We build machine tools and need an AC servo motor with a built-in position encoder for their feed axes.
The amplifiers, mounting plates and cable plugs already exist, so the motor must suit them.

1. Volume is 20,000 a year, at no more than 280 euros each, delivered.
2. Torque: 8 N m lasting at standstill and 32 N m peak. Output: 2.5 kW lasting at 4,000 rpm.
3. The amplifier runs from 200 to 240 V three-phase and gives 13 A rms lasting, 90 A crest.
4. Mounting: 130 mm square flange, 110 h7 pilot 6 mm high, four 9 mm holes on a 145 mm circle. M8 socket-head screws go in from the motor's side. Apart from pilot and shaft, nothing may stand proud of the face.
5. Shaft end: plain, 19 h6, 39 mm long, tip 55 mm from the flange face. It carries 690 N radially at the tip and 200 N axially either way. Bearings last 20,000 h at a mean 1,000 rpm.
6. Room: 185 mm behind the flange face, 145 mm wide, 110 mm from the axis to the top of the power connector. Mass: 8.5 kg at most.
7. Position: absolute, at least 1,000,000 counts a turn, sent serially. Turns are still counted with the machine off, on a 6 V battery line from the amplifier. No backlash between shaft and encoder.
8. Smooth slow feed: cogging below 0.16 N m with no current.
9. Coolant splash and chips, IP65. Air at 0 to 40 °C; the motor is bolted to a steel plate 400 x 400 x 20 mm. Winding within class F, its temperature reported to the control.
10. Plugs: power, size 18-10, four contacts, 1 1/8-18 UNEF thread or quick-lock; signal, ten-pin JN2.
11. The axes are horizontal. The motor need not hold a load with the power off.

---

**What the loads ask for**

At 4,000 rpm (419 rad/s), 2.5 kW is 6 N m, so standstill at 8 N m sets the lasting current and full speed sets the iron loss. The worst shaft load is 690 N at the tip. With bearing centres 13 and 107.6 mm behind the flange face, the overhang is 68 mm and the span 94.6 mm. The front bearing takes 690 x 162.6 / 94.6 = 1,190 N and the rear one 500 N.

**A body that lets four screws past**

The M8 heads are 13 mm across on a 72.5 mm radius, so along the diagonals the body must stay inside 66 mm. A square body would cover the screws. A round one leaves no corners for tie bolts. An octagon about 129 mm across flats does both jobs: its widest flat, at 65.2 mm, clears the heads by 0.8 mm, or 0.3 mm with a screw hard over in its hole, and four M5 bolts run in its corners on a 127 mm circle.

The usual stator sits in an aluminium housing. A 4 mm wall inside the same 66 mm would cut the yoke on the diagonals from 9 to 6.5 mm, and would add a casting and a shrink fit to the price. I let the stator stack be the outer wall, clamped between two brackets. Varnish and paint must then seal it, which is the price of this layout.

**Torque from 58 mm of stack**

The bore is 73.4 mm and the stack 58.1 mm. The shear stress in the gap is 8 / (2π x 0.0367² x 0.0581) = 16 kPa at standstill and 65 kPa at peak. Magnets on the rotor's surface suit that.

Coils spanning a whole pole would have ends standing roughly 25 mm out of the stack. One coil on each of twelve teeth stands out 11.5 mm. The longer ends would add 13.5 mm at the rear and run 7.5 mm into the front bracket's ribs, so the motor would grow from 166 to at least 187 mm behind the flange, over the limit. Short coils also use less copper and are wound in place by needle.

Four coils of 26 turns in series should give 0.714 N m/A, an estimate to be tested. That makes 8 / 0.714 = 11.2 A at standstill and 0.714 x 419 / √3 = 173 V between lines at full speed. With 31 turns the voltage would pass 200 V; with 22 the current would pass 13 A. Two 1.06 mm wires in hand carry 11.2 / 1.765 = 6.3 A/mm².

Eight poles at 4,000 rpm turn the stator's flux at 267 Hz, so its 166 sheets are 0.35 mm M270-35A. I estimate 58 W of iron loss, against 110 W for 0.5 mm sheet. The rotor's flux is steady, so 0.5 mm M400-50A will do there.

**Magnets that must stay on and not cog**

Eight poles and twelve slots cog 24 times a turn, every 15°. The rotor has two packs with their magnets offset by 7.5°, half that period. The keyway lies 3.75° off a pole, so the second pack is the first turned over, and one die makes both.

A 19 g magnet at full speed pulls outward with about 0.019 x 0.0335 x 419² = 112 N, on some 630 mm² of glue: 0.18 MPa. If the glue fails, a 0.25 mm glass band holds each row at 146 N, or 21 MPa, of the several hundred it can bear. It leaves 0.55 mm of air gap.

**Getting the rotor in, and holding it**

The front bearing must locate the shaft. Pressed into the bracket first, it would take the shaft's press force through its balls. I press it onto the shaft on the bench, behind a circlip, and slide it into its seat with the rotor, from the rear. Nothing behind it can then be reached. So a tapped steel plate rides in on the rotor, and four M3 screws from the front draw it against the outer ring. A 66 mm wide shaft seal covers their heads. Forward thrust goes to a lip in the bracket, rearward thrust to the plate at 50 N a screw.

The bearing is a 6205. Its 14 kN rating gives (14,000 / 1,190)³ = 1,630 million turns, or 27,000 h at 1,000 rpm. With 125 N of preload the axial load is 325 N, 0.27 of the radial one; below about 0.35 it does not shorten that in a C3 bearing. The rear 6203 floats against a wave washer in a separate holder. The holder closes a 76 mm opening through which the 72.3 mm rotor passes. The rear bearing's seals do not rub, which spares the encoder their heat.

The shaft is C45, turned and ground. Its highest nominal stress is at the root of the 19 mm end: 690 x 39 mm gives 40 MPa in bending, and 32 N m adds 24 MPa in torsion. With bending tripled and torsion doubled for the notches, they make 146 MPa together; C45 endures some 250 MPa reversed.

**An encoder that the shaft cannot push**

A code disc straight on the motor shaft would save two bearings. But tolerances move the gap between shaft and encoder by 0.6 mm either way, and the detector reads across only 0.5 mm. So the encoder is a unit with its own bearings, driven through a cross-slide coupling with sprung tongues, which leave no backlash.

The disc has 1,024 lines. Twelve bits of interpolation make 4.19 million counts. The disc is centred to 0.003 mm, and on a 17.5 mm track that still allows about 35 seconds of arc of error. Counts are not accuracy. A magnet in the end of the encoder's shaft lets the board count turns on the amplifier's battery line.

**Leads, earth and seals**

Both connectors face up; the power connector on the side would break the 145 mm width. The power contacts reach 11 mm below the receptacle's flange. A block, 12 mm high with its gaskets, keeps them outside the bracket and its room free for leads. Each phase's crossovers have a channel of their own in a moulded carrier, whose tube keeps leads off the rotor. Slack lies on its deck so that the receptacle can be lifted. The thermistor's leads pass the holder to the encoder board.

Earth ends under its own screw in the rear bracket. Tie bolts bond the front bracket, and two spring pins bite into every sheet. At peak torque each pin would carry 32 / 0.0635 / 2 = 252 N if the clamping gave nothing.

**Processes for 20,000 a year**

Brackets, holder, encoder base and connector block are die-cast in A380, with 0.5 mm of stock where they are turned. In cast iron, the estimated 0.95 kg of brackets and holder would gain about 1.5 kg and break the mass limit. At 3.3 million stator sheets a year, a progressive die that interlocks them is the obvious choice. Insulators, wedges and lead carrier are moulded in PPS-GF40 for heat, the cap in PBT-GF30. Bearings, seals, magnets, receptacles, screws and encoder optics are bought.

**Assembly and service**

1. Pin, insulate, wind and impregnate the stator. Bolt it between the brackets.
2. Connect the leads, and test winding and earth while the motor is open.
3. Guide the rotor in between centres. Screw up the plate, then press in the seal.
4. Fit wave washer, holder, coupling, encoder and cap.

Four screws open the cap, and the encoder comes off with four more. First its signal plug is pulled and the thermistor's contacts are taken out of theirs, which does not pass the 6 mm lead hole. The encoder's zero must be set again afterwards.

**Check against the brief**

1. Cost: not costed; quotes must be summed against the 280 euros before release. The missing housing, needle-wound coils, cast brackets and single rotor die serve it.
2. Torque and output: to be tested. Saturation and demagnetisation at 80 A crest must be worked out first.
3. Amplifier: 11.2 A and, without load, 173 V by estimate; the voltage under load and the peak current, estimated at 80 A crest, to be tested.
4. Mounting: met. The pilot is 109.965 to 110 mm, within h7, and the tie bolts' heads lie 1.5 mm below the face.
5. Shaft end: met, 18.987 to 19 mm over 39 mm. Loads: met, by the stresses above. Bearing fatigue life: met, 27,000 h. Grease life: to be worked out from the makers' data and tested, since the rear bearing may reach 115 °C.
6. Room: met, at 166 of 185 mm long, 130.4 of 145 mm wide and 99 of 110 mm up. Mass: met, 7.4 of 8.5 kg.
7. Counts: met, 4.19 million. Turn count and serial link: provided, to be tested. The amplifier's protocol and pin order must be asked of the buyer. Backlash: none while the coupling's arms keep their spring; how far they relax hot is to be tested.
8. Cogging: to be tested against 0.16 N m; the offset leaves the ripple of 7.5° period, which is still to be worked out.
9. IP65: to be tested. Winding: about 130 °C by estimate, inside class F's 155 °C, to be tested. Its temperature goes out through the encoder's serial link, also to be tested. The encoder is the weak spot: there is no thermal break, and its base may reach 110 °C with parts good for 125 °C. Their own heat comes on top and has to be added up; if they pass 125 °C, an insulating ring must go between holder and base.
10. Plugs: met, by a size 18-10 receptacle with thread and bayonet, and a ten-pin JN2.
11. No brake is fitted, so unpowered the motor holds nothing. That is allowed here, but rules out vertical axes.

design.py (build123d, millimetres) builds the pieces and their assembly, and ends with product, the parts list, where each made piece names the folder of its shop programs. Its other words: bodies: what moves as one, the first standing still; joins: how the copies of a body hold; joints: a tree, each at 0 in the pose drawn; flexible: thin and springy; cables: drawn only; order: each copy with the way it comes from, and how far; show: about six seconds of the product at work; stands: false if it is held, hung or bolted down; mounted: what a wall, door or bench holds; part_of: the larger machine; in_place: wound, tied or threaded where it sits; carries: the load of its use; yearly: how many are made in a year; spec: the ratings, loads, sizes and flows of such a product; drives: what moves each axis; tolerances: datums, sizes and fits that matter, by piece. Part 1 of 3:

FILE: design.py
"""AC servo motor, 130 mm frame: 8 N m, 4000 rpm, 8 poles, 12 slots, with a serial absolute encoder.

Pieces are built about the motor's axis, Z, with +Y toward the power connector.
Front pieces and the rotor have +Z toward the shaft's tip; rear pieces have +Z toward the cap.
"""
import functools
import math

from build123d import *


# ---------------------------------------------------------------- body
BODY = 129                                               # octagon, across flats
BODY_CORNER_R = 5
FRONT_LENGTH, STACK_LENGTH, REAR_LENGTH = 29.5, 58.1, 43.5   # the stack is a whole number of sheets
SEAM = 0.6                                               # chamfer on each bracket's joint face
ROOM, ROOM_CORNER_R = 121, 8                             # octagonal room for the coil ends, across flats
STOCK = 0.5                                              # on faces that are machined after die casting
DRAFT, CORE_DRAFT, ROOM_DRAFT = 1.5, 2.5, 1.4
WALL = 5
CAST_R = 1.5                                             # inside corners of castings
LEAD_IN, SMALL_EDGE = 0.5, 0.3
THREAD_MOUTH = 0.4                                       # chamfer of a tapped hole, over its size
TIE_PCD, TIE_ANGLE, TIE_LENGTH = 127, 67.5, 100
TIE_RECESS_D, TIE_RECESS = 9.5, 6.5
TIE_THREAD, COLUMN_D = 21, 10.4                          # the tie bolts run in columns
SLEEVE_D, SLEEVE_BORE, SLEEVE_LENGTH = 7, 5.5, 70        # DIN 7346 spring pins round two of the bolts
SLEEVE_SLIT, SLEEVE_BITE = 0.8, 0.04                     # they bite into every sheet and both brackets
SLEEVE_SEAT, SLEEVE_MOUTH = 6.5, 7.6
CLEARANCE = {3: 3.4, 4: 4.5, 5: 5.5}
PITCH = {3: 0.5, 4: 0.7, 5: 0.8}

FLANGE, FLANGE_CLIP, FLANGE_T, FLANGE_EDGE = 130, 14, 6.5, 0.5
MOUNT_PCD, MOUNT_D, MOUNT_MOUTH = 145, 9, 11.4
MOUNT_BOSS_D, MOUNT_BOSS_T = 22, 12
PILOT_D, PILOT_H = 109.98, 6
UNDERCUT_R, UNDERCUT_DEPTH, UNDERCUT_W = 0.4, 0.3, 2.5    # DIN 509 E at the pilot's root, so that the flange seats
FRONT_FLATS = (129.4, 128.6)                              # behind the flange and at the stack
SEAL_D, SEAL_T, SEAL_SUNK, SEAL_TRACK_D = 66, 6, 0.2, 24  # seal 24 x 66 x 6, made for this motor
SEAL_FIT = 0.2                                            # its rubber skin is larger than the bore
FRONT_BEARING = (25, 52, 15, 33.6)                        # 6205: bore, outside, width, inner ring
FRONT_BEARING_Z = -20.5
FRONT_LIP_D, FRONT_LIP_T, FRONT_HUB_D = 46, 4, 65
RIB_T, RIB_Z, RIBS = 3, -12, 8
TIE_BOSS_D = 15
PLATE_D, PLATE_BORE, PLATE_T, PLATE_PCD = 66, 45, 3, 58
PLATE_GAP = 0.25                                          # lets the plate bear on the narrowest ring
HEAD_ROOM_D, HEAD_RECESS_D, HEAD_RECESS = 65, 6, 2        # for the plate's screws, behind the seal
FRONT_LIP_Z = FRONT_BEARING_Z + FRONT_BEARING[2]
HEAD_FLOOR_Z, HUB_END_Z = FRONT_LIP_Z + FRONT_LIP_T, FRONT_BEARING_Z + PLATE_GAP

# ---------------------------------------------------------------- stator
STATOR_SHEET = 0.35                                        # thin, low-loss sheet: its flux turns at 267 Hz
STATOR_SHEETS = round(STACK_LENGTH / STATOR_SHEET)         # stacked to length, within half a sheet
STATOR_BORE, SLOTS, TOOTH_W = 73.4, 12, 10
SLOT_MOUTH, SLOT_TOP, SLOT_FLOOR = 3.5, 38.7, 55.5
SLOT_TOP_R, SLOT_FLOOR_R = 0.4, 0.7
SLOT_ANGLE = 180 / SLOTS
LOCK_D, STATOR_LOCK_H, LOCKS = 3, 0.2, 4                   # half-sheared pegs that lock each sheet to the next
STATOR_LOCK_PCD = 123                                      # in the corners that have no bolt
PEG_D, PEG_H, PEG_R, PEG_HOLE = 2, 3, 58.2, 2.2            # in the yoke, clear of the teeth
PEG_EAR = (3.2, 6, 2.5)
LINER_T, LINER_PLAY, LINER_R, LINER_LENGTH = 0.25, 0.02, 0.5, 63
LINER_MOUTH = SLOT_MOUTH + 0.2                             # between its lips, under the teeth's tips
WEDGE_AT, WEDGE_W, WEDGE_T, WEDGE_LENGTH, WEDGE_R = 39, 9, 1.2, 68, 2   # its head laps each lip by 2.6
WEB_T, WEB_END, WEB_NOSE = 2, 55.1, 4                      # its web parts the two phases in a slot
SADDLE_W, SADDLE_H, SADDLE_R, SADDLE_WALL = 9.9, 4, 1.5, 1.6
FENCE_D, FENCE_T, FENCE_H = 115.8, 1.5, 11.5
CHEEK = [(37.1, 2.5), (36.3, 7.5), (38, 7.5), (38.65, 5)]  # half outline of the cheek at each tooth's tip
CHEEK_H = 9
COIL_WINDOW = (10.6, STACK_LENGTH + 2 * SADDLE_H)
COIL_BUILD = [(40.25, 3.9), (53.7, 7.5), (55, 2.2)]        # radius along the tooth, thickness of the winding there; leaves a 3 mm lane for the needle
SENSOR_D, SENSOR_LENGTH, SENSOR_R = 3, 8, 45
STAR_D, STAR_LENGTH, STAR_R = 4.5, 9, 50
PHASES = [(60, 42), (90, 47), (120, 52)]                   # first coil, radius of the crossovers
GUARD_BORE, GUARD_T, GUARD_END = 74.4, 1.6, 37             # tube between the leads and the rotor
GUARD_NOTCH, GUARD_TAB = (4, 4), (4, 3)                    # width and height: way for the thermistor's leads, tabs between the cheeks
DECK_Z, DECK_T, DECK_OPENING = 19, 1.8, 96                 # the deck is open over so many degrees under the connector
CHANNEL_PITCH, CHANNEL_RIB, CHANNEL_H, DECK_HOLE = 5, 1.4, 3, 3

# ---------------------------------------------------------------- rotor
TIP_Z, OUTPUT_D, STEP_Z, STEP_ROOT_R = 55, 18.99, 16, 1                # output end 19 h6
STEP_CHAMFER = (0.8, 1.4)
TRACK_END_Z = -1
CENTRE_D, CENTRE_MOUTH, CENTRE_DEPTH = 2, 4.6, 5                       # DIN 332 A centre holes
JOURNAL_FIT = 0.006                                                    # middle of k5, for bearings with C3 clearance
CLIP_GROOVE_D, CLIP_GROOVE_W, CLIP_T = 23.9, 1.3, 1.2                  # DIN 471, 25 x 1.2
RELIEF_W, SEAT_RELIEF_W, RELIEF_DEPTH = 2, 1.1, 0.25
COLLAR_D, SEAT_D, NECK_D, TAIL_D = 31, 28, 22, 16
SEAT_FIT, SEAT_PLAY = 0.04, 0.1
KEY_W, KEY_H, KEY_LENGTH, KEY_DEPTH, HUB_KEY_DEPTH = 8, 7, 56, 4, 3.3  # DIN 6885 A
KEYWAY_W, HUB_KEYWAY_W = KEY_W - 0.02, KEY_W + 0.05                    # tight in the shaft, bonded in the core
POLES, SKEW, CORE_D, CORE_LENGTH = 8, 7.5, 62, 56
CORE_RIB_W, CORE_RIB_H = 1.2, 0.8
CORE_HOLE_D, CORE_HOLE_PCD = 7, 45
MAGNET_T, MAGNET_EDGE, MAGNET_SPAN, BOND = 4.8, 1.6, 42, 0.1
MAGNET_LENGTH, BAND_T = 27.8, 0.25                                     # the bands leave an air gap of 0.55
END_PLATE_D, END_PLATE_T = 68, 4
ROTOR_SHEET, ROTOR_LOCK_H = 0.5, 0.3
PACK_SHEETS = round(CORE_LENGTH / 2 / ROTOR_SHEET)
STACK_MID_Z = -FRONT_LENGTH - STACK_LENGTH / 2
STACK_END_Z = -FRONT_LENGTH - STACK_LENGTH
COLLAR_Z = STACK_MID_Z + CORE_LENGTH / 2 + END_PLATE_T
SEAT_END_Z = COLLAR_Z - CORE_LENGTH - 2 * END_PLATE_T - 1.5
REAR_BEARING = (17, 40, 12, 24.4)                                      # 6203
REAR_BEARING_AT, TAIL_AT = 14, 32                                      # behind the stack
DRIVE_SLOT_W, DRIVE_SLOT_DEPTH = 5, 5
TAIL_RECESS_D, TAIL_RECESS = 12, DRIVE_SLOT_DEPTH + 0.5                # sinks the tail's centre hole below the slot

# ---------------------------------------------------------------- rear bracket and bearing holder
REAR_PARTING = 25
REAR_FLATS = (BODY, 129.9, 130.4, 129.6)                                # at the stack, on both sides of the parting step, at the cap
OPENING_D, SPIGOT_PLAY = 76, 0.02                                       # the rotor passes; spigots are H7/g6
BOSS_D, BOSS_H, FOOT_R = 9.5, 3.5, 0.8
EARTH_R, EARTH_ANGLE, LUG_T, WASHER_T = 46, 135, 0.8, 0.5
ORING_BORE, ORING_CORD, GROOVE_W, GROOVE_DEPTH = 108, 2, 2.7, 1.5
CAP_THREAD, CAP_CORE, TIE_CORE = 11, 13, 27
HOLDER_D, HOLDER_T, HOLDER_PCD, HOLDER_SPIGOT_H = 98, 4, 89, 4.5
HOLDER_ANGLES = (0, 90, 180, 255)                                       # one screw is offset, so it fits one way
HOLDER_WEB_Z, HOLDER_NOSE_Z, HOLDER_BORE, HOLDER_BOSS_H = -15, -30.5, 22, 6
NOTCH_W, NOTCH_DEPTH, NOTCH_ANGLE = 2.5, 2.5, 315                       # in the holder's rim, for the cap's key
FLOAT_PLAY, BOND_PLAY = 0.01, 0.02                                      # of the bearing ring that slides, and of those that are bonded
CREEP_CORD, CREEP_GROOVE_W, CREEP_GROOVE_DEPTH = 1.5, 2, 1.2            # an O-ring keeps the sliding ring from creeping
WAVE_D, WAVE_BORE, WAVE_T, WAVES, WAVE_PRELOAD = 39.5, 33, 0.5, 3, 1.3  # 70 N a mm
WIRE_HOLE_D, WIRE_BOSS_D, GROMMET_BORE = 6, 10.5, 2.6                   # the thermistor's contacts pass, and then snap into their plug
CREEP_Z = REAR_BEARING_AT + REAR_BEARING[2] / 2 - REAR_LENGTH
THREAD_RIB_D, THREAD_RIB_Y = 10, 58.8                                   # under the connector's screws

# ---------------------------------------------------------------- encoder
ENCODER_D, ENCODER_T, ENCODER_PCD = 75, 4, 65
ENCODER_ANGLES = (45, 150, 225, 315)                                   # one screw is offset, so it fits one way
ENCODER_PILOT_D, ENCODER_PILOT_H, ENCODER_PILOT_T = 52, 2.5, 2.5       # the coupling enters its slot before this pilot does
ENCODER_BEARING = (8, 16, 5, 10.6)                                     # 688
HUB_D, HUB_FRONT, HUB_REAR, HUB_LIP_D, HUB_LIP_T = 23, -5, 10, 14, 1.5
SPACER_D, SPACER_BORE, SPACER_H = 15.8, 13.5, 3
DISC_D, DISC_BORE, DISC_T, DISC_Z = 39, 13, 1, 12                      # its chrome side faces the detector
DISC_SEAT_D, DISC_SEAT_T, DISC_SHOULDER_D, DISC_PLAY = 19, 1.5, 10, 0.1  # the play is for centring the tracks
DETECTOR_H, READ_GAP = 0.9, 0.5                                        # over this gap the lamp blurs an edge by a quarter of a line's pitch
POST_D, POST_PCD, POST_ANGLES, POST_THREAD = 7, 48, (52, 180, 300), 6
POST_H = DISC_Z + DISC_T + READ_GAP + DETECTOR_H
DOWEL_D, DOWEL_LENGTH, DOWEL_PCD, DOWEL_ANGLE = 2.5, 8, 48, 25         # two dowels set the detector over the tracks
DOWEL_POST_D, DOWEL_POST_H, DOWEL_DEPTH, DOWEL_FIT = 6, 13, 4.5, 0.02
TRACK_R, LAMP_D, LAMP_H, LAMP_HOLE_D, LAMP_BOSS_D, LAMP_BOSS_H = 17.5, 4.7, 6, 4.8, 8.2, 8   # TO-46 can with a lens
LAMP_WIRE_R, LAMP_WIRE_ANGLE = 20.3, -28
ENCODER_NOSE_Z, DRIVE_HEAD_H, SHAFT_END_Z = -12, 6.5, DISC_Z + DISC_T + 0.5
TURN_MAGNET_D, TURN_MAGNET_T, TURN_POCKET_D = 6, 2.5, 6.1
COUPLING_D, COUPLING_T, COUPLING_CORE, TONGUE_H = 15, 2.5, 2, 4.5      # 1 mm of end room between the shafts
ARM_T, ARM_SLIT, ARM_RELIEF, TONGUE_DRAFT = 1.2, 1, 0.2, 0.6           # two spring arms on each tongue
BEAD_R, BEAD_AT, BEAD_PRELOAD = 0.7, 6.7, 0.2                          # each presses on the slot's flank with 6 N
BOARD_D, BOARD_T, BOARD_HOLE, BOARD_DOWEL_HOLE = 56, 1.6, 3.2, 2.55
SOCKET_R, SOCKET_PITCH, SOCKET_H, SOCKET_BACK, SOCKET_MOUTH = 21, 2, 6.4, -4.4, 5     # Molex DuraClik, side entry
PLUG_NOSE, PLUG_END, PLUG_FLOOR, PLUG_H, CATCH_Y = -1, 8.5, 0.7, 3.8, 3.6
LAMP_PAD_R, LAMP_PAD_PITCH = 22.5, 3.6
LIP_Z = HUB_REAR - HUB_LIP_T
ENCODER_AT = REAR_LENGTH + HOLDER_T
BOARD_AT = ENCODER_AT + POST_H

# ---------------------------------------------------------------- cap
CAP_FLATS, CAP_RIM_H, CAP_EDGE_R = 130, 7, 1.2
CAP_H, CAP_WALL, CAP_RIM_T = 35, 3, 2.5
CAP_RING_D, DOME_D, DOME_Z, DOME_R = 114.8, 88, 14.5, 5
CAP_LAND = 4                                                 # covers the O-ring's groove by 0.6 each way
CAP_RIB_T, CAP_RIB_PLAY, CAP_KEY = 1.8, 0.2, 1.5             # four ribs centre it on the holder's rim, and one is a key
CAP_BOSS_D, CAP_HOLE = 9.5, 6
LIMITER_D, LIMITER_HEAD_D, LIMITER_HEAD_T = 6.1, 8.5, 0.8    # knurled and pressed in; the screws clamp these, not the plastic
TURRET_W, TURRET_Y, SIGNAL_Z = 34, 48, 23
SIGNAL_FLANGE, SIGNAL_FLANGE_T, SIGNAL_HOLES = 20, 2, 15     # JN2 ten-pin receptacle
SIGNAL_TAIL_D, SIGNAL_TAIL_H, SIGNAL_HOLE_D = 10.4, 8, 10.8
SIGNAL_RIB_W, SIGNAL_RIB_H, SIGNAL_PILOT_D, SIGNAL_PILOT = 4, 6.2, 1.75, 8.2

# ---------------------------------------------------------------- power connector: MIL-DTL-5015 size 18 shell, 1 1/8-18 UNEF
POWER_AT, POWER_SEAT_Y = 19.5, 64
BLOCK, BLOCK_H, BLOCK_R = 36.5, 10.4, 2.5
DIMPLE_D, DIMPLE_DEPTH, DIMPLE_AT = 1.5, 0.4, (14, 8.8)             # in the block's front
POWER_SEAT, POWER_SEAT_R = 38, 3.5
BLOCK_BORE, LEAD_HOLE_D, LEAD_HOLE_DEPTH = 23.4, 22, 9.5
GASKET_T, GASKET_FITTED, GASKET_BORE, STOP_D = 1, 0.8, 28.4, 27.4  # lips on the block stop the squeeze at 20%
SHELL_FLANGE, SHELL_FLANGE_T, SHELL_HOLES = 35, 3, 27
SHELL_RECESS, RAMP_ANGLE = (20, 0.8, 1.7), 53                       # in the flange's front edge: width, depth, height
SHELL_H, SHELL_FOOT_D, SHELL_THREAD_D, SHELL_TOP_D = 23, 28.2, 28.6, 27
SHELL_THREAD_Z, SHELL_PITCH, SHELL_TURNS = 8, 1.41, 5
SHELL_BORE, SHELL_TAIL_D, SHELL_TAIL_H, INSERT_D, INSERT_TOP = 23.4, 23, 6, 20, 7
PIN_D, PIN_R, PIN_ANGLE, PIN_TOP, PIN_CUP = 2.4, 5, 45, 20, -11    # size 12 crimp contacts
BLOCK_Y = POWER_SEAT_Y + GASKET_FITTED
SHELL_Y = BLOCK_Y + BLOCK_H + GASKET_FITTED


# ================================================================ sketches that several pieces share
def lean(height, angle=DRAFT):
    return height * math.tan(math.radians(angle))


def polar(radius, angle):
    return radius * math.cos(math.radians(angle)), radius * math.sin(math.radians(angle))


def octagon(flats, z=0, corner=BODY_CORNER_R):
    with BuildSketch(Plane.XY.offset(z)) as outline:
        RegularPolygon(flats / 2, 8, major_radius=False, rotation=22.5)
        fillet(outline.vertices(), corner)
    return outline.sketch


def outline_of(points, plane=Plane.XY):
    """A face through corners (u, v) or (u, v, radius)."""
    with BuildSketch(plane) as face:
        with BuildLine():
            Polyline([p[:2] for p in points], close=True)
        make_face()
        for p in points:
            if len(p) > 2:
                fillet(face.vertices().sort_by_distance((p[0], p[1], 0))[0], p[2])
    return face.sketch


def section(points):
    """Half a section, (r, z) or (r, z, radius), to revolve about Z."""
    return outline_of(points, Plane.XZ)


def circles(diameter, z, radius=0, count=1, angle=0):
    with BuildSketch(Plane.XY.offset(z)) as pattern:
        with Locations([polar(radius, angle + 360 * k / count) for k in range(count)]):
            Circle(diameter / 2)
    return pattern.sketch


def spots(diameter, angles):
    return [polar(diameter / 2, angle) for angle in angles]


def interlocked(outline, thickness, peg_height, places, way):
    """A lamination with half-sheared pegs on its upper (way 1) or lower (way -1) face, and their pits in the other."""
    with BuildPart() as sheet:
        extrude(outline, thickness)
        for z, mode in ((thickness * (way < 0), Mode.SUBTRACT), (thickness * (way > 0), Mode.ADD)):
            with BuildSketch(Plane.XY.offset(z)):
                with Locations(places):
                    Circle(LOCK_D / 2)
            extrude(amount=way * peg_height, mode=mode)
    return sheet.part


@functools.cache
def blind_hole(size, depth, drill, drilled, mouth):
    """A tapped or reamed hole from z = 0 downward, with its chamfer and the drill's point."""
    with BuildPart() as hole:
        revolve(section([(0, 0), (mouth / 2, 0), (size / 2, (size - mouth) / 2), (size / 2, -depth), (drill / 2, -depth),
                         (drill / 2, -drilled), (0, -drilled - 0.3 * drill)]), Axis.Z)
    return hole.part


def drilled_depth(size, thread):
    return thread + 3 * PITCH[size]


def tapped_hole(size, thread):
    return blind_hole(size, thread, size - PITCH[size], drilled_depth(size, thread), size + THREAD_MOUTH)


def sleeve_seat():
    """A reamed counterbore from z = 0 downward."""
    size = SLEEVE_D
    with BuildPart() as seat:
        revolve(section([(0, 0), (SLEEVE_MOUTH / 2, 0), (size / 2, (size - SLEEVE_MOUTH) / 2), (size / 2, -SLEEVE_SEAT), (SLEEVE_D / 2 - 0.1, -SLEEVE_SEAT),
                         (SLEEVE_D / 2 - 0.1, -SLEEVE_SEAT - 0.5), (0, -SLEEVE_SEAT - 0.5)]), Axis.Z)
    return seat.part


def room(mouth_z, floor_z, angle):
    """The octagonal room in a bracket, round the four columns of the tie bolts."""
    taper = lean(abs(floor_z - mouth_z), ROOM_DRAFT)
    with BuildPart() as hollow:
        for z, inset in ((mouth_z, 0), (floor_z, taper)):
            with BuildSketch(Plane.XY.offset(z)) as plan:
                RegularPolygon(ROOM / 2 - inset, 8, major_radius=False, rotation=22.5)
                fillet(plan.vertices(), ROOM_CORNER_R)
                with PolarLocations(TIE_PCD / 2, 4, angle):
                    Circle(COLUMN_D / 2 + inset, mode=Mode.SUBTRACT)
                fillet([v for v in plan.vertices() if abs((math.degrees(math.atan2(v.Y, v.X)) - angle + 45) % 90 - 45) < 10], 3)
        loft(ruled=True)
        fillet(hollow.faces().sort_by_distance((0, 0, floor_z))[0].edges(), CAST_R)
    return hollow.part


def boss(diameter, height, taper):
    """A cast boss on z = 0, with a fillet at its foot."""
    r = diameter / 2
    with BuildPart() as stud:
        revolve(section([(0, -1), (r + FOOT_R, -1), (r + FOOT_R, 0), (r, 0, FOOT_R), (r - lean(height, taper), height), (0, height)]), Axis.Z)
    return stud.part


def core_pin(*steps):
    """A pin of the die through (diameter, z)."""
    with BuildPart() as pin:
        revolve(section([(0, steps[0][1]), *((d / 2, z) for d, z in steps), (0, steps[-1][1])]), Axis.Z)
    return pin.part


# ================================================================ front bracket
def flange_outline(size, z):
    half, clip = size / 2, FLANGE_CLIP - 0.3 * (FLANGE - size)
    side = [(half, clip - half), (half, half - clip), (half - clip, half), (clip - half, half)]
    return outline_of(side + [(-x, -y) for x, y in side], Plane.XY.offset(z))


@functools.cache
def front_casting():
    """As die-cast: parted behind the flange's edge chamfer, with stock on the faces and in the bores."""
    end, hub_end, pilot_r = -FRONT_LENGTH - STOCK, HUB_END_Z - STOCK, PILOT_D / 2
    with BuildPart() as casting:
        loft([flange_outline(FLANGE - 2 * (FLANGE_EDGE + STOCK), STOCK), flange_outline(FLANGE, -FLANGE_EDGE),
              flange_outline(FLANGE - 2 * lean(FLANGE_T), -FLANGE_T)], ruled=True)
        loft([octagon(FRONT_FLATS[0], -FLANGE_T), octagon(FRONT_FLATS[1], SEAM - FRONT_LENGTH),
              octagon(FRONT_FLATS[1] - 2 * (SEAM + STOCK), end, BODY_CORNER_R - SEAM - STOCK)], ruled=True)
        with Locations((0, 0, STOCK)):
            add(boss(2 * (pilot_r + STOCK + lean(PILOT_H, 4)), PILOT_H, 4))
        add(corner_bosses())
        # Room for the coil ends, the hub in it, ribs and seats for the tie bolts' heads
        seal_hub_r, floor = SEAL_D / 2 + WALL - 0.5, PILOT_H - WALL
        add(room(end, -WALL, TIE_ANGLE), mode=Mode.SUBTRACT)
        revolve(section([(0, -WALL - 2), (pilot_r - 2, -WALL - 2), (pilot_r - 2, -WALL), (pilot_r - WALL + 1, -WALL, CAST_R), (pilot_r - WALL + 0.5, floor, CAST_R), (0, floor)]),
                Axis.Z, mode=Mode.SUBTRACT)
        revolve(section([(0, floor + 1), (seal_hub_r + 3, floor + 1), (seal_hub_r + 3, floor), (seal_hub_r, floor, CAST_R), (seal_hub_r - 0.4, -WALL + 0.5, 2.5),
                         (FRONT_HUB_D / 2 + 0.6, -WALL + 0.5, 1), (FRONT_HUB_D / 2, hub_end), (0, hub_end)]), Axis.Z)
        with PolarLocations(0, RIBS):
            add(front_rib())
        extrude(circles(TIE_BOSS_D, -WALL + 1, TIE_PCD / 2, 4, TIE_ANGLE) & octagon(ROOM + 3, -WALL + 1), WALL - 1 - TIE_RECESS - 4, taper=CORE_DRAFT)
        # Cored bores and mounting holes
        seal_r, seat_r, lip_r = SEAL_D / 2 - STOCK, FRONT_BEARING[1] / 2 - STOCK, FRONT_LIP_D / 2 - STOCK
        revolve(section([(0, PILOT_H + 1), (seal_r + 0.1, PILOT_H + 1), (seal_r - 0.4, HEAD_FLOOR_Z + STOCK, 0.8), (lip_r + 0.2, HEAD_FLOOR_Z + STOCK),
                         (lip_r - 0.2, FRONT_LIP_Z - STOCK), (seat_r - 0.4, FRONT_LIP_Z - STOCK, 0.8), (seat_r + 0.25, hub_end - 1), (0, hub_end - 1)]),
                Axis.Z, mode=Mode.SUBTRACT)
        extrude(circles(MOUNT_D - 0.6, -MOUNT_BOSS_T, MOUNT_PCD / 2, 4, 45), MOUNT_BOSS_T + STOCK, taper=CORE_DRAFT, mode=Mode.SUBTRACT)
        with PolarLocations(TIE_PCD / 2, 4, TIE_ANGLE):
            add(core_pin((TIE_RECESS_D - 0.6, STOCK), (TIE_RECESS_D - 1.2, STOCK - TIE_RECESS), (CLEARANCE[5] - 1.5, STOCK - TIE_RECESS),
                         (CLEARANCE[5] - 0.3, end + SLEEVE_SEAT), (SLEEVE_D - 1.1, end + SLEEVE_SEAT), (SLEEVE_D - 0.5, end)), mode=Mode.SUBTRACT)
    return casting.part


def corner_bosses():
    """Round pads behind the mounting holes, cut off with the flange's corners."""
    size = FLANGE - 2 * lean(FLANGE_T)
    with BuildPart() as bosses:
        extrude(circles(MOUNT_BOSS_D, -FLANGE_T, MOUNT_PCD / 2, 4, 45), FLANGE_T - MOUNT_BOSS_T, taper=4)
        loft([flange_outline(size - 0.4, -FLANGE_T), flange_outline(size - 1.2, -MOUNT_BOSS_T)], mode=Mode.INTERSECT)
        fillet(bosses.edges().group_by(Axis.Z)[0], 1)
    return bosses.part


def front_rib():
    """From the hub to the wall."""
    top = PILOT_H - WALL + 1
    with BuildPart() as rib:
        with BuildSketch(Plane.YZ.offset(FRONT_HUB_D / 2 - 2)):
            Polygon((RIB_T / 2 + lean(top - RIB_Z), top), (-RIB_T / 2 - lean(top - RIB_Z), top), (-RIB_T / 2, RIB_Z), (RIB_T / 2, RIB_Z), align=None)
        extrude(amount=(ROOM - FRONT_HUB_D) / 2 + 3)
        with Locations((PILOT_D / 2 - 2, 0, -2)):
            Box(20, 10, 10, align=(Align.MIN, Align.CENTER, Align.MIN), mode=Mode.SUBTRACT)
    return rib.part


def pilot_profile():
    r, root_r = PILOT_D / 2, PILOT_D / 2 - UNDERCUT_DEPTH
    return [(r - LEAD_IN, PILOT_H), (r, PILOT_H - LEAD_IN), (r, UNDERCUT_W), (root_r, UNDERCUT_W - UNDERCUT_DEPTH / lean(1, 15)), (root_r, 0, UNDERCUT_R),
            (MOUNT_PCD / 2 + 12, 0)]


def seal_bore_profile():
    """Seal bore, room for the screws' heads and the lip's bore, from the front."""
    seal_r, seal_z = SEAL_D / 2, PILOT_H - SEAL_SUNK - SEAL_T
    return [(seal_r + LEAD_IN, PILOT_H), (seal_r, PILOT_H - LEAD_IN), (seal_r, seal_z), (HEAD_ROOM_D / 2, seal_z), (HEAD_ROOM_D / 2, HEAD_FLOOR_Z),
            (FRONT_LIP_D / 2, HEAD_FLOOR_Z), (FRONT_LIP_D / 2, FRONT_LIP_Z - 1)]


def front_seat_profile():
    """End of the hub, bearing seat and lip, from the rear: the bearing comes in on the rotor."""
    hub_r, seat_r = FRONT_HUB_D / 2 + 1, FRONT_BEARING[1] / 2
    return [(hub_r, HUB_END_Z - 1), (hub_r, HUB_END_Z), (seat_r + LEAD_IN, HUB_END_Z), (seat_r, HUB_END_Z + 2 * LEAD_IN), (seat_r, FRONT_LIP_Z),
            (FRONT_LIP_D / 2 - 1, FRONT_LIP_Z)]


def make_front_bracket():
    with BuildPart() as bracket:
        add(front_casting())
        face = pilot_profile()
        revolve(section([(0, PILOT_H), *face, (face[-1][0], PILOT_H + 2), (0, PILOT_H + 2)]), Axis.Z, mode=Mode.SUBTRACT)
        for bore in (seal_bore_profile(), front_seat_profile()):
            revolve(section([(0, bore[0][1]), *bore, (0, bore[-1][1])]), Axis.Z, mode=Mode.SUBTRACT)
        split(bisect_by=Plane.XY.offset(-FRONT_LENGTH), keep=Keep.TOP)
        with PolarLocations(MOUNT_PCD / 2, 4, 45):
            CounterSinkHole(MOUNT_D / 2, MOUNT_MOUTH / 2, MOUNT_BOSS_T + 1, 90)
        with PolarLocations(TIE_PCD / 2, 4, TIE_ANGLE):
            CounterBoreHole(CLEARANCE[5] / 2, TIE_RECESS_D / 2, TIE_RECESS, FRONT_LENGTH + 1)
        with Locations((0, 0, HEAD_FLOOR_Z)), PolarLocations(PLATE_PCD / 2, 4, 45):
            CounterBoreHole(CLEARANCE[3] / 2, HEAD_RECESS_D / 2, HEAD_RECESS, HEAD_FLOOR_Z - HUB_END_Z + 1)
        with Locations((0, 0, -FRONT_LENGTH)), PolarLocations(TIE_PCD / 2, 4, TIE_ANGLE):
            add(sleeve_seat(), rotation=(180, 0, 0), mode=Mode.SUBTRACT)
    return bracket.part


def make_bearing_plate():
    """Tapped M3; the screws draw it against the front bearing's outer ring from inside."""
    with BuildPart() as plate:
        with BuildSketch():
            Circle(PLATE_D / 2)
            Circle(PLATE_BORE / 2, mode=Mode.SUBTRACT)
        extrude(amount=PLATE_T)
        with Locations((0, 0, PLATE_T)), PolarLocations(PLATE_PCD / 2, 4, 45):
            CounterSinkHole(1.5, 1.5 + THREAD_MOUTH / 2, PLATE_T, 90)
    return plate.part


# ================================================================ stator
def slot_half_width(radius, inset=0):
    """Half the width of a slot between parallel teeth, at that distance along its centre line."""
    return lean(radius, SLOT_ANGLE) - (TOOTH_W / 2 + inset) / math.cos(math.radians(SLOT_ANGLE))


def slot_outline():
    side = [(STATOR_BORE / 2 - 2, SLOT_MOUTH / 2), (SLOT_TOP, SLOT_MOUTH / 2), (SLOT_TOP, slot_half_width(SLOT_TOP), SLOT_TOP_R),
            (SLOT_FLOOR, slot_half_width(SLOT_FLOOR), SLOT_FLOOR_R)]
    return [(p[0], -p[1], *p[2:]) for p in side] + side[::-1]


STATOR_LOCKS = spots(STATOR_LOCK_PCD, (TIE_ANGLE + 45 + 90 * k for k in range(LOCKS)))


def make_stator_lamination():
    with BuildSketch() as outline:
        add(octagon(BODY))
        Circle(STATOR_BORE / 2, mode=Mode.SUBTRACT)
        slot = outline_of(slot_outline())
        with PolarLocations(0, SLOTS, SLOT_ANGLE):
            add(slot, mode=Mode.SUBTRACT)
        with PolarLocations(TIE_PCD / 2, 4, TIE_ANGLE):
            Circle(SLEEVE_D / 2, mode=Mode.SUBTRACT)
        with PolarLocations(PEG_R, 4):
            Circle(PEG_HOLE / 2, mode=Mode.SUBTRACT)
    return interlocked(outline.sketch, STATOR_SHEET, STATOR_LOCK_H, STATOR_LOCKS, 1)


def liner_face(inset):
    """End of the lip and both corners of the liner, on the face that lies so far inside the slot."""
    top, floor = SLOT_TOP + inset, SLOT_FLOOR - inset
    return (top, LINER_MOUTH / 2), (top, slot_half_width(top, inset)), (floor, slot_half_width(floor, inset))


def make_slot_liner():
    """Film folded to line the slot's floor and flanks and to run on under the teeth's tips."""
    (lip, shoulder, corner), (inner_lip, inner_shoulder, inner_corner) = liner_face(LINER_PLAY), liner_face(LINER_PLAY + LINER_T)
    half = [(*inner_corner, LINER_R), (*inner_shoulder, LINER_R), inner_lip, lip, (*shoulder, LINER_R + LINER_T), (*corner, LINER_R + LINER_T)]
    with BuildPart() as liner:
        extrude(outline_of([(p[0], -p[1], *p[2:]) for p in half] + half[::-1]), LINER_LENGTH / 2, both=True)
    return liner.part


def make_slot_wedge():
    """A T: its head laps the liner's lips, and its web fills the needle's lane between two phases."""
    top = WEB_END - WEDGE_AT
    with BuildPart() as wedge:
        with BuildSketch():
            RectangleRounded(WEDGE_LENGTH, WEDGE_W, WEDGE_R)
        extrude(amount=WEDGE_T, taper=2)
        with BuildSketch(Plane.XY.offset(WEDGE_T)):
            Rectangle(WEDGE_LENGTH - 1, WEB_T)
        with BuildSketch(Plane.XY.offset(top)):
            Rectangle(WEDGE_LENGTH - 1 - WEB_NOSE, WEB_T - 2 * lean(top - WEDGE_T, 1))
        loft(ruled=True)
    return wedge.part


def insulator_tooth():
    with BuildPart() as tooth:
        with BuildSketch(Plane.YZ.offset(CHEEK[0][0] + 0.5)) as saddle:
            Trapezoid(SADDLE_W, SADDLE_H, 88, align=(Align.CENTER, Align.MIN))
            fillet(saddle.vertices().group_by(Axis.Y)[-1], SADDLE_R)
        extrude(amount=FENCE_D / 2 - FENCE_T / 2 - CHEEK[0][0] - 0.5)
        extrude(outline_of(CHEEK[::-1] + [(t, -w) for t, w in CHEEK]), CHEEK_H, dir=(0, 0, 1), taper=1)
    return tooth.part


def saddle_pockets():
    """The saddles are cored out from the stack's side."""
    start, end = CHEEK[-1][0] + 1, FENCE_D / 2 - FENCE_T - 1
    with BuildPart() as pockets:
        with BuildSketch():
            with PolarLocations((start + end) / 2, SLOTS):
                RectangleRounded(end - start, SADDLE_W - 2 * SADDLE_WALL, 1)
        extrude(amount=SADDLE_H - SADDLE_WALL, taper=3)
    return pockets.part


def make_end_insulator():
    """Carries the coil ends clear of the stack: a saddle and a cheek on each tooth, inside a fence."""
    r, taper = FENCE_D / 2, lean(FENCE_H, 1)
    with BuildPart() as insulator:
        revolve(section([(r - FENCE_T, 0), (r, 0), (r - taper, FENCE_H), (r - FENCE_T + taper, FENCE_H)]), Axis.Z)
        tooth = insulator_tooth()
        with PolarLocations(0, SLOTS):
            add(tooth)
        add(saddle_pockets(), mode=Mode.SUBTRACT)
        with BuildSketch():
            with PolarLocations(PEG_R, 4):
                RectangleRounded(*PEG_EAR[:2], 0.6)
        extrude(amount=PEG_EAR[2])
        extrude(circles(PEG_D, 0, PEG_R, 4), -PEG_H, taper=3)
    return insulator.part


DECK_R = PHASES[-1][1] + (CHANNEL_PITCH + CHANNEL_RIB) / 2


def deck_opening():
    """Round the star point and the starts of the leads; the innermost channel runs on past it."""
    inner_r = PHASES[0][1] + (CHANNEL_PITCH + CHANNEL_RIB) / 2
    with BuildPart() as opening:
        with BuildSketch(Plane.XY.offset(DECK_Z)):
            Polygon((0, 0), *(polar(2 * DECK_R, 90 + side * DECK_OPENING / 2) for side in (-1, 1)), align=None)
            Circle(inner_r, mode=Mode.SUBTRACT)
        extrude(amount=-DECK_T - CHANNEL_H - 1, taper=-2)
    return opening.part


def make_lead_carrier():
    """Stands on the rear insulator: a channel for each phase's crossovers under its deck, the leads' slack on it, and a tube round the rotor."""
    bore_r, outer_r, under = GUARD_BORE / 2, GUARD_BORE / 2 + GUARD_T, DECK_Z - DECK_T
    front, rear, half_rib = lean(DECK_Z - CHEEK_H, 0.6), lean(GUARD_END - DECK_Z, 0.6), CHANNEL_RIB / 2
    rib = [(half_rib, under), (half_rib - 0.1, under - CHANNEL_H), (0.1 - half_rib, under - CHANNEL_H), (-half_rib, under)]
    ribs = [(radius + CHANNEL_PITCH / 2 + r, z) for _, radius in PHASES[::-1] for r, z in rib]
    with BuildPart() as carrier:
        revolve(section([(bore_r + front, CHEEK_H), (bore_r, DECK_Z), (bore_r + rear, GUARD_END), (outer_r - rear, GUARD_END), (outer_r, DECK_Z, 0.5),
                         (DECK_R + lean(DECK_T, 1), DECK_Z), *ribs, (outer_r, under, 0.5), (outer_r - front, CHEEK_H)]), Axis.Z)
        add(deck_opening(), mode=Mode.SUBTRACT)
        extrude(circles(DECK_HOLE, DECK_Z, PHASES[0][1], 1, PHASES[0][0]), -DECK_T, mode=Mode.SUBTRACT)
        # Tabs stand between the cheeks of two teeth; the thermistor's leads cross the tube's rim in a notch
        with BuildSketch(Plane.XY.offset(CHEEK_H)):
            Circle(outer_r - front)
            Circle(bore_r + front, mode=Mode.SUBTRACT)
            with PolarLocations(bore_r, 4, 3 * SLOT_ANGLE):
                Rectangle(4 * GUARD_T, GUARD_TAB[0], mode=Mode.INTERSECT)
        extrude(amount=-GUARD_TAB[1], taper=2)
        with BuildSketch(Plane.XZ.offset(bore_r)):
            with Locations((0, GUARD_END)):
                Trapezoid(GUARD_NOTCH[0] + 1, GUARD_NOTCH[1], 83, rotation=180, align=(Align.CENTER, Align.MIN))
        extrude(amount=2 * GUARD_T, both=True, mode=Mode.SUBTRACT)
    return carrier.part


def make_coil():
    """26 turns of two 1.06 mm wires in hand round one tooth, as one solid."""
    width, length = COIL_WINDOW
    with BuildPart() as coil:
        for radius, build in COIL_BUILD:
            with BuildSketch(Plane.YZ.offset(radius)):
                RectangleRounded(width + 2 * build, length + 2 * build, SADDLE_R + build)
        loft(ruled=True)
        with BuildSketch(Plane.YZ):
            RectangleRounded(width, length, SADDLE_R)
        extrude(amount=FENCE_D / 2, mode=Mode.SUBTRACT)
    return coil.part


COIL_SLOPE = math.degrees(math.atan2(COIL_BUILD[1][1] - COIL_BUILD[0][1], COIL_BUILD[1][0] - COIL_BUILD[0][0]))


def coil_top(radius):
    """How far a coil's end stands out of the stack at that radius."""
    return SADDLE_H + COIL_BUILD[0][1] + lean(radius - COIL_BUILD[0][0], COIL_SLOPE)


def make_thermistor():
    with BuildPart() as bead:
        with BuildSketch(Plane.YZ):
            RectangleRounded(SENSOR_D + 1, SENSOR_D, 1, align=(Align.CENTER, Align.MIN))
        extrude(amount=SENSOR_LENGTH / 2, both=True)
    return bead.part


def make_star_point_crimp():
    with BuildPart() as crimp:
        with BuildSketch(Plane.XZ):
            RectangleRounded(STAR_D + 1, STAR_D, 1.5, align=(Align.CENTER, Align.MIN))
        extrude(amount=STAR_LENGTH / 2, both=True)
    return crimp.part


# ================================================================ rotor
def shaft_front_profile(stock=0):
    """From the tip to the collar; stock is left on what is ground."""
    out_r, track_r, journal_r = OUTPUT_D / 2 + stock, SEAL_TRACK_D / 2 + stock, (FRONT_BEARING[0] + JOURNAL_FIT) / 2 + stock
    return [(OUTPUT_D / 2 - LEAD_IN, TIP_Z), (out_r, TIP_Z - LEAD_IN - stock), (out_r, STEP_Z, STEP_ROOT_R),
            (SEAL_TRACK_D / 2 - STEP_CHAMFER[0], STEP_Z), (track_r, STEP_Z - STEP_CHAMFER[1] * (1 + stock / STEP_CHAMFER[0])),
            (track_r, TRACK_END_Z - 2 * stock), (journal_r, TRACK_END_Z - 1 - 2 * stock), (journal_r, FRONT_BEARING_Z),
            (COLLAR_D / 2 - 0.3, FRONT_BEARING_Z), (COLLAR_D / 2, FRONT_BEARING_Z - 0.3)]


def shaft_rear_profile(stock=0):
    """From the tail to the collar."""
    tail_z, shoulder_z = STACK_END_Z - TAIL_AT, STACK_END_Z - REAR_BEARING_AT
    journal_r, seat_r, journal_z = (REAR_BEARING[0] + JOURNAL_FIT) / 2 + stock, (SEAT_D + SEAT_FIT) / 2 + stock, shoulder_z - REAR_BEARING[2]
    return [(TAIL_D / 2 - 0.3, tail_z), (TAIL_D / 2, tail_z + 0.3), (TAIL_D / 2, journal_z - 1), (journal_r, journal_z + 2 * stock), (journal_r, shoulder_z),
            (NECK_D / 2 - 0.3, shoulder_z), (NECK_D / 2, shoulder_z + 0.3), (NECK_D / 2, SEAT_END_Z, 1), (SEAT_D / 2 - LEAD_IN, SEAT_END_Z),
            (seat_r, SEAT_END_Z + 1 + 2 * stock), (seat_r, COLLAR_Z), (COLLAR_D / 2 - 0.3, COLLAR_Z), (COLLAR_D / 2, COLLAR_Z + 0.3)]


def shaft_grooves():
    """Diameter, from z, to z: the circlip's groove, and a grinding relief at each shoulder."""
    shoulder_z = STACK_END_Z - REAR_BEARING_AT
    return [(CLIP_GROOVE_D, FRONT_LIP_Z, FRONT_LIP_Z + CLIP_GROOVE_W),
            (FRONT_BEARING[0] - 2 * RELIEF_DEPTH, FRONT_BEARING_Z, FRONT_BEARING_Z + RELIEF_W),
            (SEAT_D - 2 * RELIEF_DEPTH, COLLAR_Z - SEAT_RELIEF_W, COLLAR_Z),
            (REAR_BEARING[0] - 2 * RELIEF_DEPTH, shoulder_z - RELIEF_W, shoulder_z)]


def make_shaft():
    tail_z = STACK_END_Z - TAIL_AT
    with BuildPart() as shaft:
        revolve(section([(0, TIP_Z), *shaft_front_profile(), *shaft_rear_profile()[::-1], (0, tail_z)]), Axis.Z)
        for d, z0, z1 in shaft_grooves():
            revolve(section([(d / 2, z0), (COLLAR_D, z0), (COLLAR_D, z1), (d / 2, z1)]), Axis.Z, mode=Mode.SUBTRACT)
        cone = (CENTRE_MOUTH - CENTRE_D) / 2 / math.tan(math.radians(30))
        extrude(circles(TAIL_RECESS_D, tail_z), TAIL_RECESS, mode=Mode.SUBTRACT)
        for z, way in ((TIP_Z, -1), (tail_z + TAIL_RECESS, 1)):
            revolve(section([(0, z), (CENTRE_MOUTH / 2, z), (CENTRE_D / 2, z + way * cone), (CENTRE_D / 2, z + way * CENTRE_DEPTH),
                             (0, z + way * (CENTRE_DEPTH + 0.3 * CENTRE_D))]), Axis.Z, mode=Mode.SUBTRACT)
        # Keyway for the core and drive slot for the encoder
        with BuildSketch(Plane.XZ.offset(KEY_DEPTH - SEAT_D / 2)):
            with Locations((0, STACK_MID_Z)):
                SlotOverall(KEY_LENGTH, KEYWAY_W, rotation=90)
        extrude(amount=-KEY_H, mode=Mode.SUBTRACT)
        with Locations((0, 0, tail_z)):
            Box(2 * TAIL_D, DRIVE_SLOT_W, 2 * DRIVE_SLOT_DEPTH, mode=Mode.SUBTRACT)
    return shaft.part


POLE_ANGLE = 90 + SKEW / 2   # half the skew off the keyway: the second pack is turned over
# Pegs and holes mirror each other about the keyway: where the packs meet, the pegs of each stand in the holes of the other
ROTOR_LOCKS, CORE_HOLES = (spots(CORE_HOLE_PCD, [90 * k + side * 45 / 2 for k in range(LOCKS)]) for side in (-1, 1))
CROWN_R = CORE_D / 2 + BOND + MAGNET_T


def make_rotor_lamination():
    """Ribs set the magnets apart."""
    with BuildSketch() as outline:
        Circle(CORE_D / 2)
        with PolarLocations(CORE_D / 2, POLES, POLE_ANGLE + 180 / POLES):
            Rectangle(2 * CORE_RIB_H, CORE_RIB_W)
        Circle((SEAT_D + SEAT_PLAY) / 2, mode=Mode.SUBTRACT)
        with Locations((0, SEAT_D / 2)):
            RectangleRounded(HUB_KEYWAY_W, 2 * HUB_KEY_DEPTH, 0.3, mode=Mode.SUBTRACT)
        with Locations(CORE_HOLES):
            Circle(CORE_HOLE_D / 2, mode=Mode.SUBTRACT)
    return interlocked(outline.sketch, ROTOR_SHEET, ROTOR_LOCK_H, ROTOR_LOCKS, -1)


def make_magnet():
    """A crowned segment, thin at its edges."""
    r, half = CORE_D / 2 + BOND, MAGNET_SPAN / 2
    with BuildPart() as magnet:
        with BuildSketch():
            with BuildLine():
                ThreePointArc(polar(r, -half), (r, 0), polar(r, half))
                Line(polar(r, half), polar(r + MAGNET_EDGE, half))
                ThreePointArc(polar(r + MAGNET_EDGE, half), (CROWN_R, 0), polar(r + MAGNET_EDGE, -half))
                Line(polar(r + MAGNET_EDGE, -half), polar(r, -half))
            make_face()
        extrude(amount=MAGNET_LENGTH / 2, both=True)
    return magnet.part


def make_magnet_band():
    """Glass tape wound taut over a row of magnets and cured: it follows each crown and runs straight to the next."""
    x, y = polar(CORE_D / 2 + BOND + MAGNET_EDGE, MAGNET_SPAN / 2)
    crown = (y ** 2 + (CROWN_R - x) ** 2) / (2 * (CROWN_R - x))
    flats = 2 * (crown + polar(CROWN_R - crown, 180 / POLES)[0])
    with BuildPart() as band:
        with BuildSketch():
            add(octagon(flats + 2 * BAND_T, corner=crown + BAND_T))
            add(octagon(flats, corner=crown), mode=Mode.SUBTRACT)
        extrude(amount=MAGNET_LENGTH / 2, both=True)
    return band.part


def make_rotor_end_plate():
    """Non-magnetic and shrunk on; it closes the packs and leaves stock for balancing."""
    r = SEAT_D / 2
    with BuildPart() as plate:
        revolve(section([(r + SMALL_EDGE, 0), (END_PLATE_D / 2, 0), (END_PLATE_D / 2, END_PLATE_T), (r, END_PLATE_T), (r, SMALL_EDGE)]), Axis.Z)
    return plate.part


# ================================================================ rear bracket and bearing holder
REAR_TIE_ANGLE = 180 - TIE_ANGLE
REAR_FLOOR = REAR_LENGTH - WALL


@functools.cache
def rear_casting():
    """As die-cast: a cup, parted at the step round its outside."""
    end, edge_r = REAR_LENGTH + STOCK, BODY_CORNER_R - SEAM - STOCK
    with BuildPart() as casting:
        loft([octagon(REAR_FLATS[0] - 2 * (SEAM + STOCK), -STOCK, edge_r), octagon(REAR_FLATS[0], SEAM), octagon(REAR_FLATS[1], REAR_PARTING)], ruled=True)
        loft([octagon(REAR_FLATS[2], REAR_PARTING), octagon(REAR_FLATS[3], REAR_LENGTH - SEAM), octagon(REAR_FLATS[3] - 2 * (SEAM + STOCK), end, edge_r)], ruled=True)
        add(room(-STOCK, REAR_FLOOR, REAR_TIE_ANGLE), mode=Mode.SUBTRACT)
        add(core_pin((OPENING_D - 2 * STOCK + 0.2, REAR_FLOOR), (OPENING_D - 2 * STOCK - 0.6, end)), mode=Mode.SUBTRACT)
        # Each column is cored from both ends, for a tie bolt and a screw of the cap
        with PolarLocations(TIE_PCD / 2, 4, REAR_TIE_ANGLE):
            add(core_pin((SLEEVE_D - 0.5, -STOCK), (SLEEVE_D - 1.1, SLEEVE_SEAT - STOCK), (4, SLEEVE_SEAT - STOCK), (3.1, TIE_CORE)), mode=Mode.SUBTRACT)
            add(core_pin((3.2, end), (2.6, end - CAP_CORE)), mode=Mode.SUBTRACT)
        # Ribs that lengthen the threads of the connector's screws
        with BuildPart(mode=Mode.PRIVATE) as ribs:
            with BuildSketch(Plane.XY.offset(REAR_FLOOR + 1)):
                with Locations((0, THREAD_RIB_Y + THREAD_RIB_D / 2 - lean(REAR_FLOOR + 1, ROOM_DRAFT))), GridLocations(SHELL_HOLES, 1, 2, 1):
                    Circle(THREAD_RIB_D / 2)
            extrude(amount=-REAR_FLOOR - 1 - STOCK, taper=ROOM_DRAFT)
            split(bisect_by=Plane.XZ.offset(-ROOM / 2 - 1), keep=Keep.TOP)
        add(ribs.part)
        # Bosses for the holder's screws and the earth screw
        with Locations((0, 0, REAR_FLOOR)), Locations(*spots(HOLDER_PCD, HOLDER_ANGLES), polar(EARTH_R, EARTH_ANGLE)):
            add(boss(BOSS_D, BOSS_H, 5), rotation=(180, 0, 0))
    return casting.part


def opening_profile():
    r = OPENING_D / 2
    return [(r + LEAD_IN, REAR_LENGTH), (r, REAR_LENGTH - LEAD_IN), (r, REAR_FLOOR - 1)]

def make_rear_bracket():
    with BuildPart() as bracket:
        add(rear_casting())
        split(bisect_by=Plane.XY, keep=Keep.TOP)
        split(bisect_by=Plane.XY.offset(REAR_LENGTH), keep=Keep.BOTTOM)
        revolve(section([(0, REAR_LENGTH), *opening_profile(), (0, REAR_FLOOR - 1)]), Axis.Z, mode=Mode.SUBTRACT)
        with BuildSketch(Plane.XY.offset(REAR_LENGTH)):
            Circle(ORING_BORE / 2 + GROOVE_W)
            Circle(ORING_BORE / 2, mode=Mode.SUBTRACT)
        extrude(amount=-GROOVE_DEPTH, mode=Mode.SUBTRACT)
        with PolarLocations(TIE_PCD / 2, 4, REAR_TIE_ANGLE):
            add(tapped_hole(5, TIE_THREAD), rotation=(180, 0, 0), mode=Mode.SUBTRACT)
            add(sleeve_seat(), rotation=(180, 0, 0), mode=Mode.SUBTRACT)
        with Locations((0, 0, REAR_LENGTH)):
            with PolarLocations(TIE_PCD / 2, 4, REAR_TIE_ANGLE):
                add(tapped_hole(4, CAP_THREAD), mode=Mode.SUBTRACT)
            with Locations(*spots(HOLDER_PCD, HOLDER_ANGLES), polar(EARTH_R, EARTH_ANGLE)):
                CounterSinkHole(2, 2 + THREAD_MOUTH / 2, WALL + BOSS_H, 90)
        # Seat, lead hole and screw holes of the power connector
        seat = Plane((0, POWER_SEAT_Y, POWER_AT), x_dir=(1, 0, 0), z_dir=(0, 1, 0))
        with BuildSketch(seat):
            with Locations((0, 5)):
                RectangleRounded(POWER_SEAT, POWER_SEAT + 10, POWER_SEAT_R)
        extrude(amount=3, mode=Mode.SUBTRACT)
        with Locations(seat):
            CounterSinkHole(LEAD_HOLE_D / 2, LEAD_HOLE_D / 2 + LEAD_IN, LEAD_HOLE_DEPTH, 90)
            with GridLocations(SHELL_HOLES, SHELL_HOLES, 2, 2):
                CounterSinkHole(1.5, 1.5 + THREAD_MOUTH / 2, LEAD_HOLE_DEPTH, 90)
    return bracket.part


@functools.cache
def holder_casting():
    """As die-cast: a stepped cup, parted at the flange's seating face."""
    seat_r, pilot_r, spigot_r, rear = REAR_BEARING[1] / 2 - STOCK, ENCODER_PILOT_D / 2 - STOCK, OPENING_D / 2 + STOCK, HOLDER_T + STOCK
    web_rear, nose = HOLDER_WEB_Z + HOLDER_T, HOLDER_NOSE_Z - STOCK
    with BuildPart() as casting:
        revolve(section([(HOLDER_D / 2 + STOCK + 0.1, -STOCK), (HOLDER_D / 2 + STOCK - 0.2, rear), (pilot_r + 0.2, rear), (pilot_r - 0.5, web_rear, CAST_R),
                         (HOLDER_BORE / 2 + 0.3, web_rear), (HOLDER_BORE / 2, HOLDER_WEB_Z - STOCK), (seat_r - 0.4, HOLDER_WEB_Z - STOCK, 0.8), (seat_r + 0.2, nose),
                         (seat_r + WALL - 0.5, nose), (seat_r + WALL, HOLDER_WEB_Z, CAST_R), (pilot_r + 4, HOLDER_WEB_Z, CAST_R), (pilot_r + 4.6, 0, 1),
                         (spigot_r - 4.4, 0, 1), (spigot_r - 4, -HOLDER_SPIGOT_H), (spigot_r - 0.1, -HOLDER_SPIGOT_H), (spigot_r + 0.2, -STOCK, 0.8)]), Axis.Z)
        for angle in ENCODER_ANGLES:
            extrude(circles(BOSS_D - 0.5, 1, ENCODER_PCD / 2, 1, angle), -HOLDER_BOSS_H - 1, taper=4)
        extrude(circles(WIRE_BOSS_D, 1, ENCODER_PCD / 2, 1, 270), -HOLDER_SPIGOT_H - 1, taper=4)
        with Locations((0, -ENCODER_PCD / 2)):
            add(core_pin((WIRE_HOLE_D - 0.6, rear), (WIRE_HOLE_D - 1.5, -HOLDER_SPIGOT_H)), mode=Mode.SUBTRACT)
    return casting.part


def holder_spigot_profile():
    r = (OPENING_D - SPIGOT_PLAY) / 2
    return [(r - LEAD_IN, -HOLDER_SPIGOT_H), (r, LEAD_IN - HOLDER_SPIGOT_H), (r, 0), (HOLDER_D / 2 + 2, 0)]


def holder_seat_profile():
    r = (REAR_BEARING[1] + FLOAT_PLAY) / 2
    return [(r + LEAD_IN, HOLDER_NOSE_Z), (r, HOLDER_NOSE_Z + LEAD_IN), (r, HOLDER_WEB_Z), (HOLDER_BORE / 2 - 1, HOLDER_WEB_Z)]


def holder_pilot_profile():
    r = ENCODER_PILOT_D / 2
    return [(r + LEAD_IN, HOLDER_T), (r, HOLDER_T - LEAD_IN), (r, HOLDER_T - ENCODER_PILOT_H - 1), (r - 2, HOLDER_T - ENCODER_PILOT_H - 3)]


def creep_groove():
    """Diameter, from z, to z."""
    return REAR_BEARING[1] + 2 * CREEP_GROOVE_DEPTH, CREEP_Z - CREEP_GROOVE_W / 2, CREEP_Z + CREEP_GROOVE_W / 2


def make_bearing_holder():
    """Carries the floating bearing and the encoder, and closes the opening that the rotor goes in by."""
    with BuildPart() as holder:
        add(holder_casting())
        split(bisect_by=Plane.XY.offset(HOLDER_T), keep=Keep.BOTTOM)
        split(bisect_by=Plane.XY.offset(HOLDER_NOSE_Z), keep=Keep.TOP)
        spigot, seat, pilot = holder_spigot_profile(), holder_seat_profile(), holder_pilot_profile()
        revolve(section([*spigot, (spigot[-1][0], -HOLDER_SPIGOT_H)]), Axis.Z, mode=Mode.SUBTRACT)
        revolve(section([(HOLDER_D / 2, 0), (HOLDER_D, 0), (HOLDER_D, HOLDER_T), (HOLDER_D / 2 - LEAD_IN, HOLDER_T), (HOLDER_D / 2, HOLDER_T - LEAD_IN)]), Axis.Z, mode=Mode.SUBTRACT)
        for bore in (seat, pilot):
            revolve(section([(0, bore[0][1]), *bore, (0, bore[-1][1])]), Axis.Z, mode=Mode.SUBTRACT)
        extrude(circles(*creep_groove()[:2]), CREEP_GROOVE_W, mode=Mode.SUBTRACT)
        with BuildSketch():
            with PolarLocations(HOLDER_D / 2, 1, NOTCH_ANGLE):
                SlotOverall(2 * NOTCH_DEPTH, NOTCH_W)
        extrude(amount=HOLDER_T, mode=Mode.SUBTRACT)
        with Locations((0, 0, HOLDER_T)):
            with Locations(spots(HOLDER_PCD, HOLDER_ANGLES)):
                Hole(CLEARANCE[4] / 2, HOLDER_T + 1)
            with Locations(spots(ENCODER_PCD, ENCODER_ANGLES)):
                CounterSinkHole(2, 2 + THREAD_MOUTH / 2, HOLDER_T + HOLDER_BOSS_H + 1, 90)
            with PolarLocations(ENCODER_PCD / 2, 1, 270):
                CounterSinkHole(WIRE_HOLE_D / 2, WIRE_HOLE_D / 2 + LEAD_IN, HOLDER_T + HOLDER_BOSS_H + 1, 90)
    return holder.part


# ================================================================ encoder
@functools.cache
def encoder_casting():
    """As die-cast: a plate with hub, pilot ring, posts and the lamp's boss, parted at its seating face."""
    ring_r, bore_r, hub_r = ENCODER_PILOT_D / 2 + STOCK, ENCODER_BEARING[1] / 2 - STOCK, HUB_D / 2
    inside_r = ENCODER_PILOT_D / 2 - ENCODER_PILOT_T
    with BuildPart() as casting:
        revolve(section([(ENCODER_D / 2, -STOCK), (ENCODER_D / 2 - 0.3, ENCODER_T, 1), (hub_r, ENCODER_T, 1), (hub_r - 0.4, HUB_REAR),
                         (bore_r - 1.2, HUB_REAR), (bore_r - 1.3, LIP_Z - STOCK), (bore_r - 0.4, LIP_Z - STOCK), (bore_r + 0.2, HUB_FRONT),
                         (hub_r - 0.4, HUB_FRONT), (hub_r, 0, 1), (inside_r, 0, 0.8), (inside_r + 0.3, -ENCODER_PILOT_H),
                         (ring_r - 0.1, -ENCODER_PILOT_H), (ring_r + 0.1, -STOCK)]), Axis.Z)
        with Locations((0, 0, ENCODER_T)):
            with Locations(spots(POST_PCD, POST_ANGLES)):
                add(boss(POST_D + 0.6, POST_H + STOCK - ENCODER_T, 2.5))
            with PolarLocations(DOWEL_PCD / 2, 2, DOWEL_ANGLE):
                add(boss(DOWEL_POST_D, DOWEL_POST_H - ENCODER_T, 2.5))
        with Locations((TRACK_R, 0, ENCODER_T)):
            add(boss(LAMP_BOSS_D, LAMP_BOSS_H - ENCODER_T, 4))
    return casting.part


def encoder_pilot_profile():
    r = (ENCODER_PILOT_D - SPIGOT_PLAY) / 2
    return [(r - LEAD_IN, -ENCODER_PILOT_H), (r, LEAD_IN - ENCODER_PILOT_H), (r, 0), (ENCODER_D / 2 + 2, 0)]


def encoder_bore_profile():
    r = (ENCODER_BEARING[1] + BOND_PLAY) / 2
    return [(r + 0.3, HUB_FRONT), (r, HUB_FRONT + 0.3), (r, LIP_Z), (HUB_LIP_D / 2, LIP_Z), (HUB_LIP_D / 2, HUB_REAR + 1)]
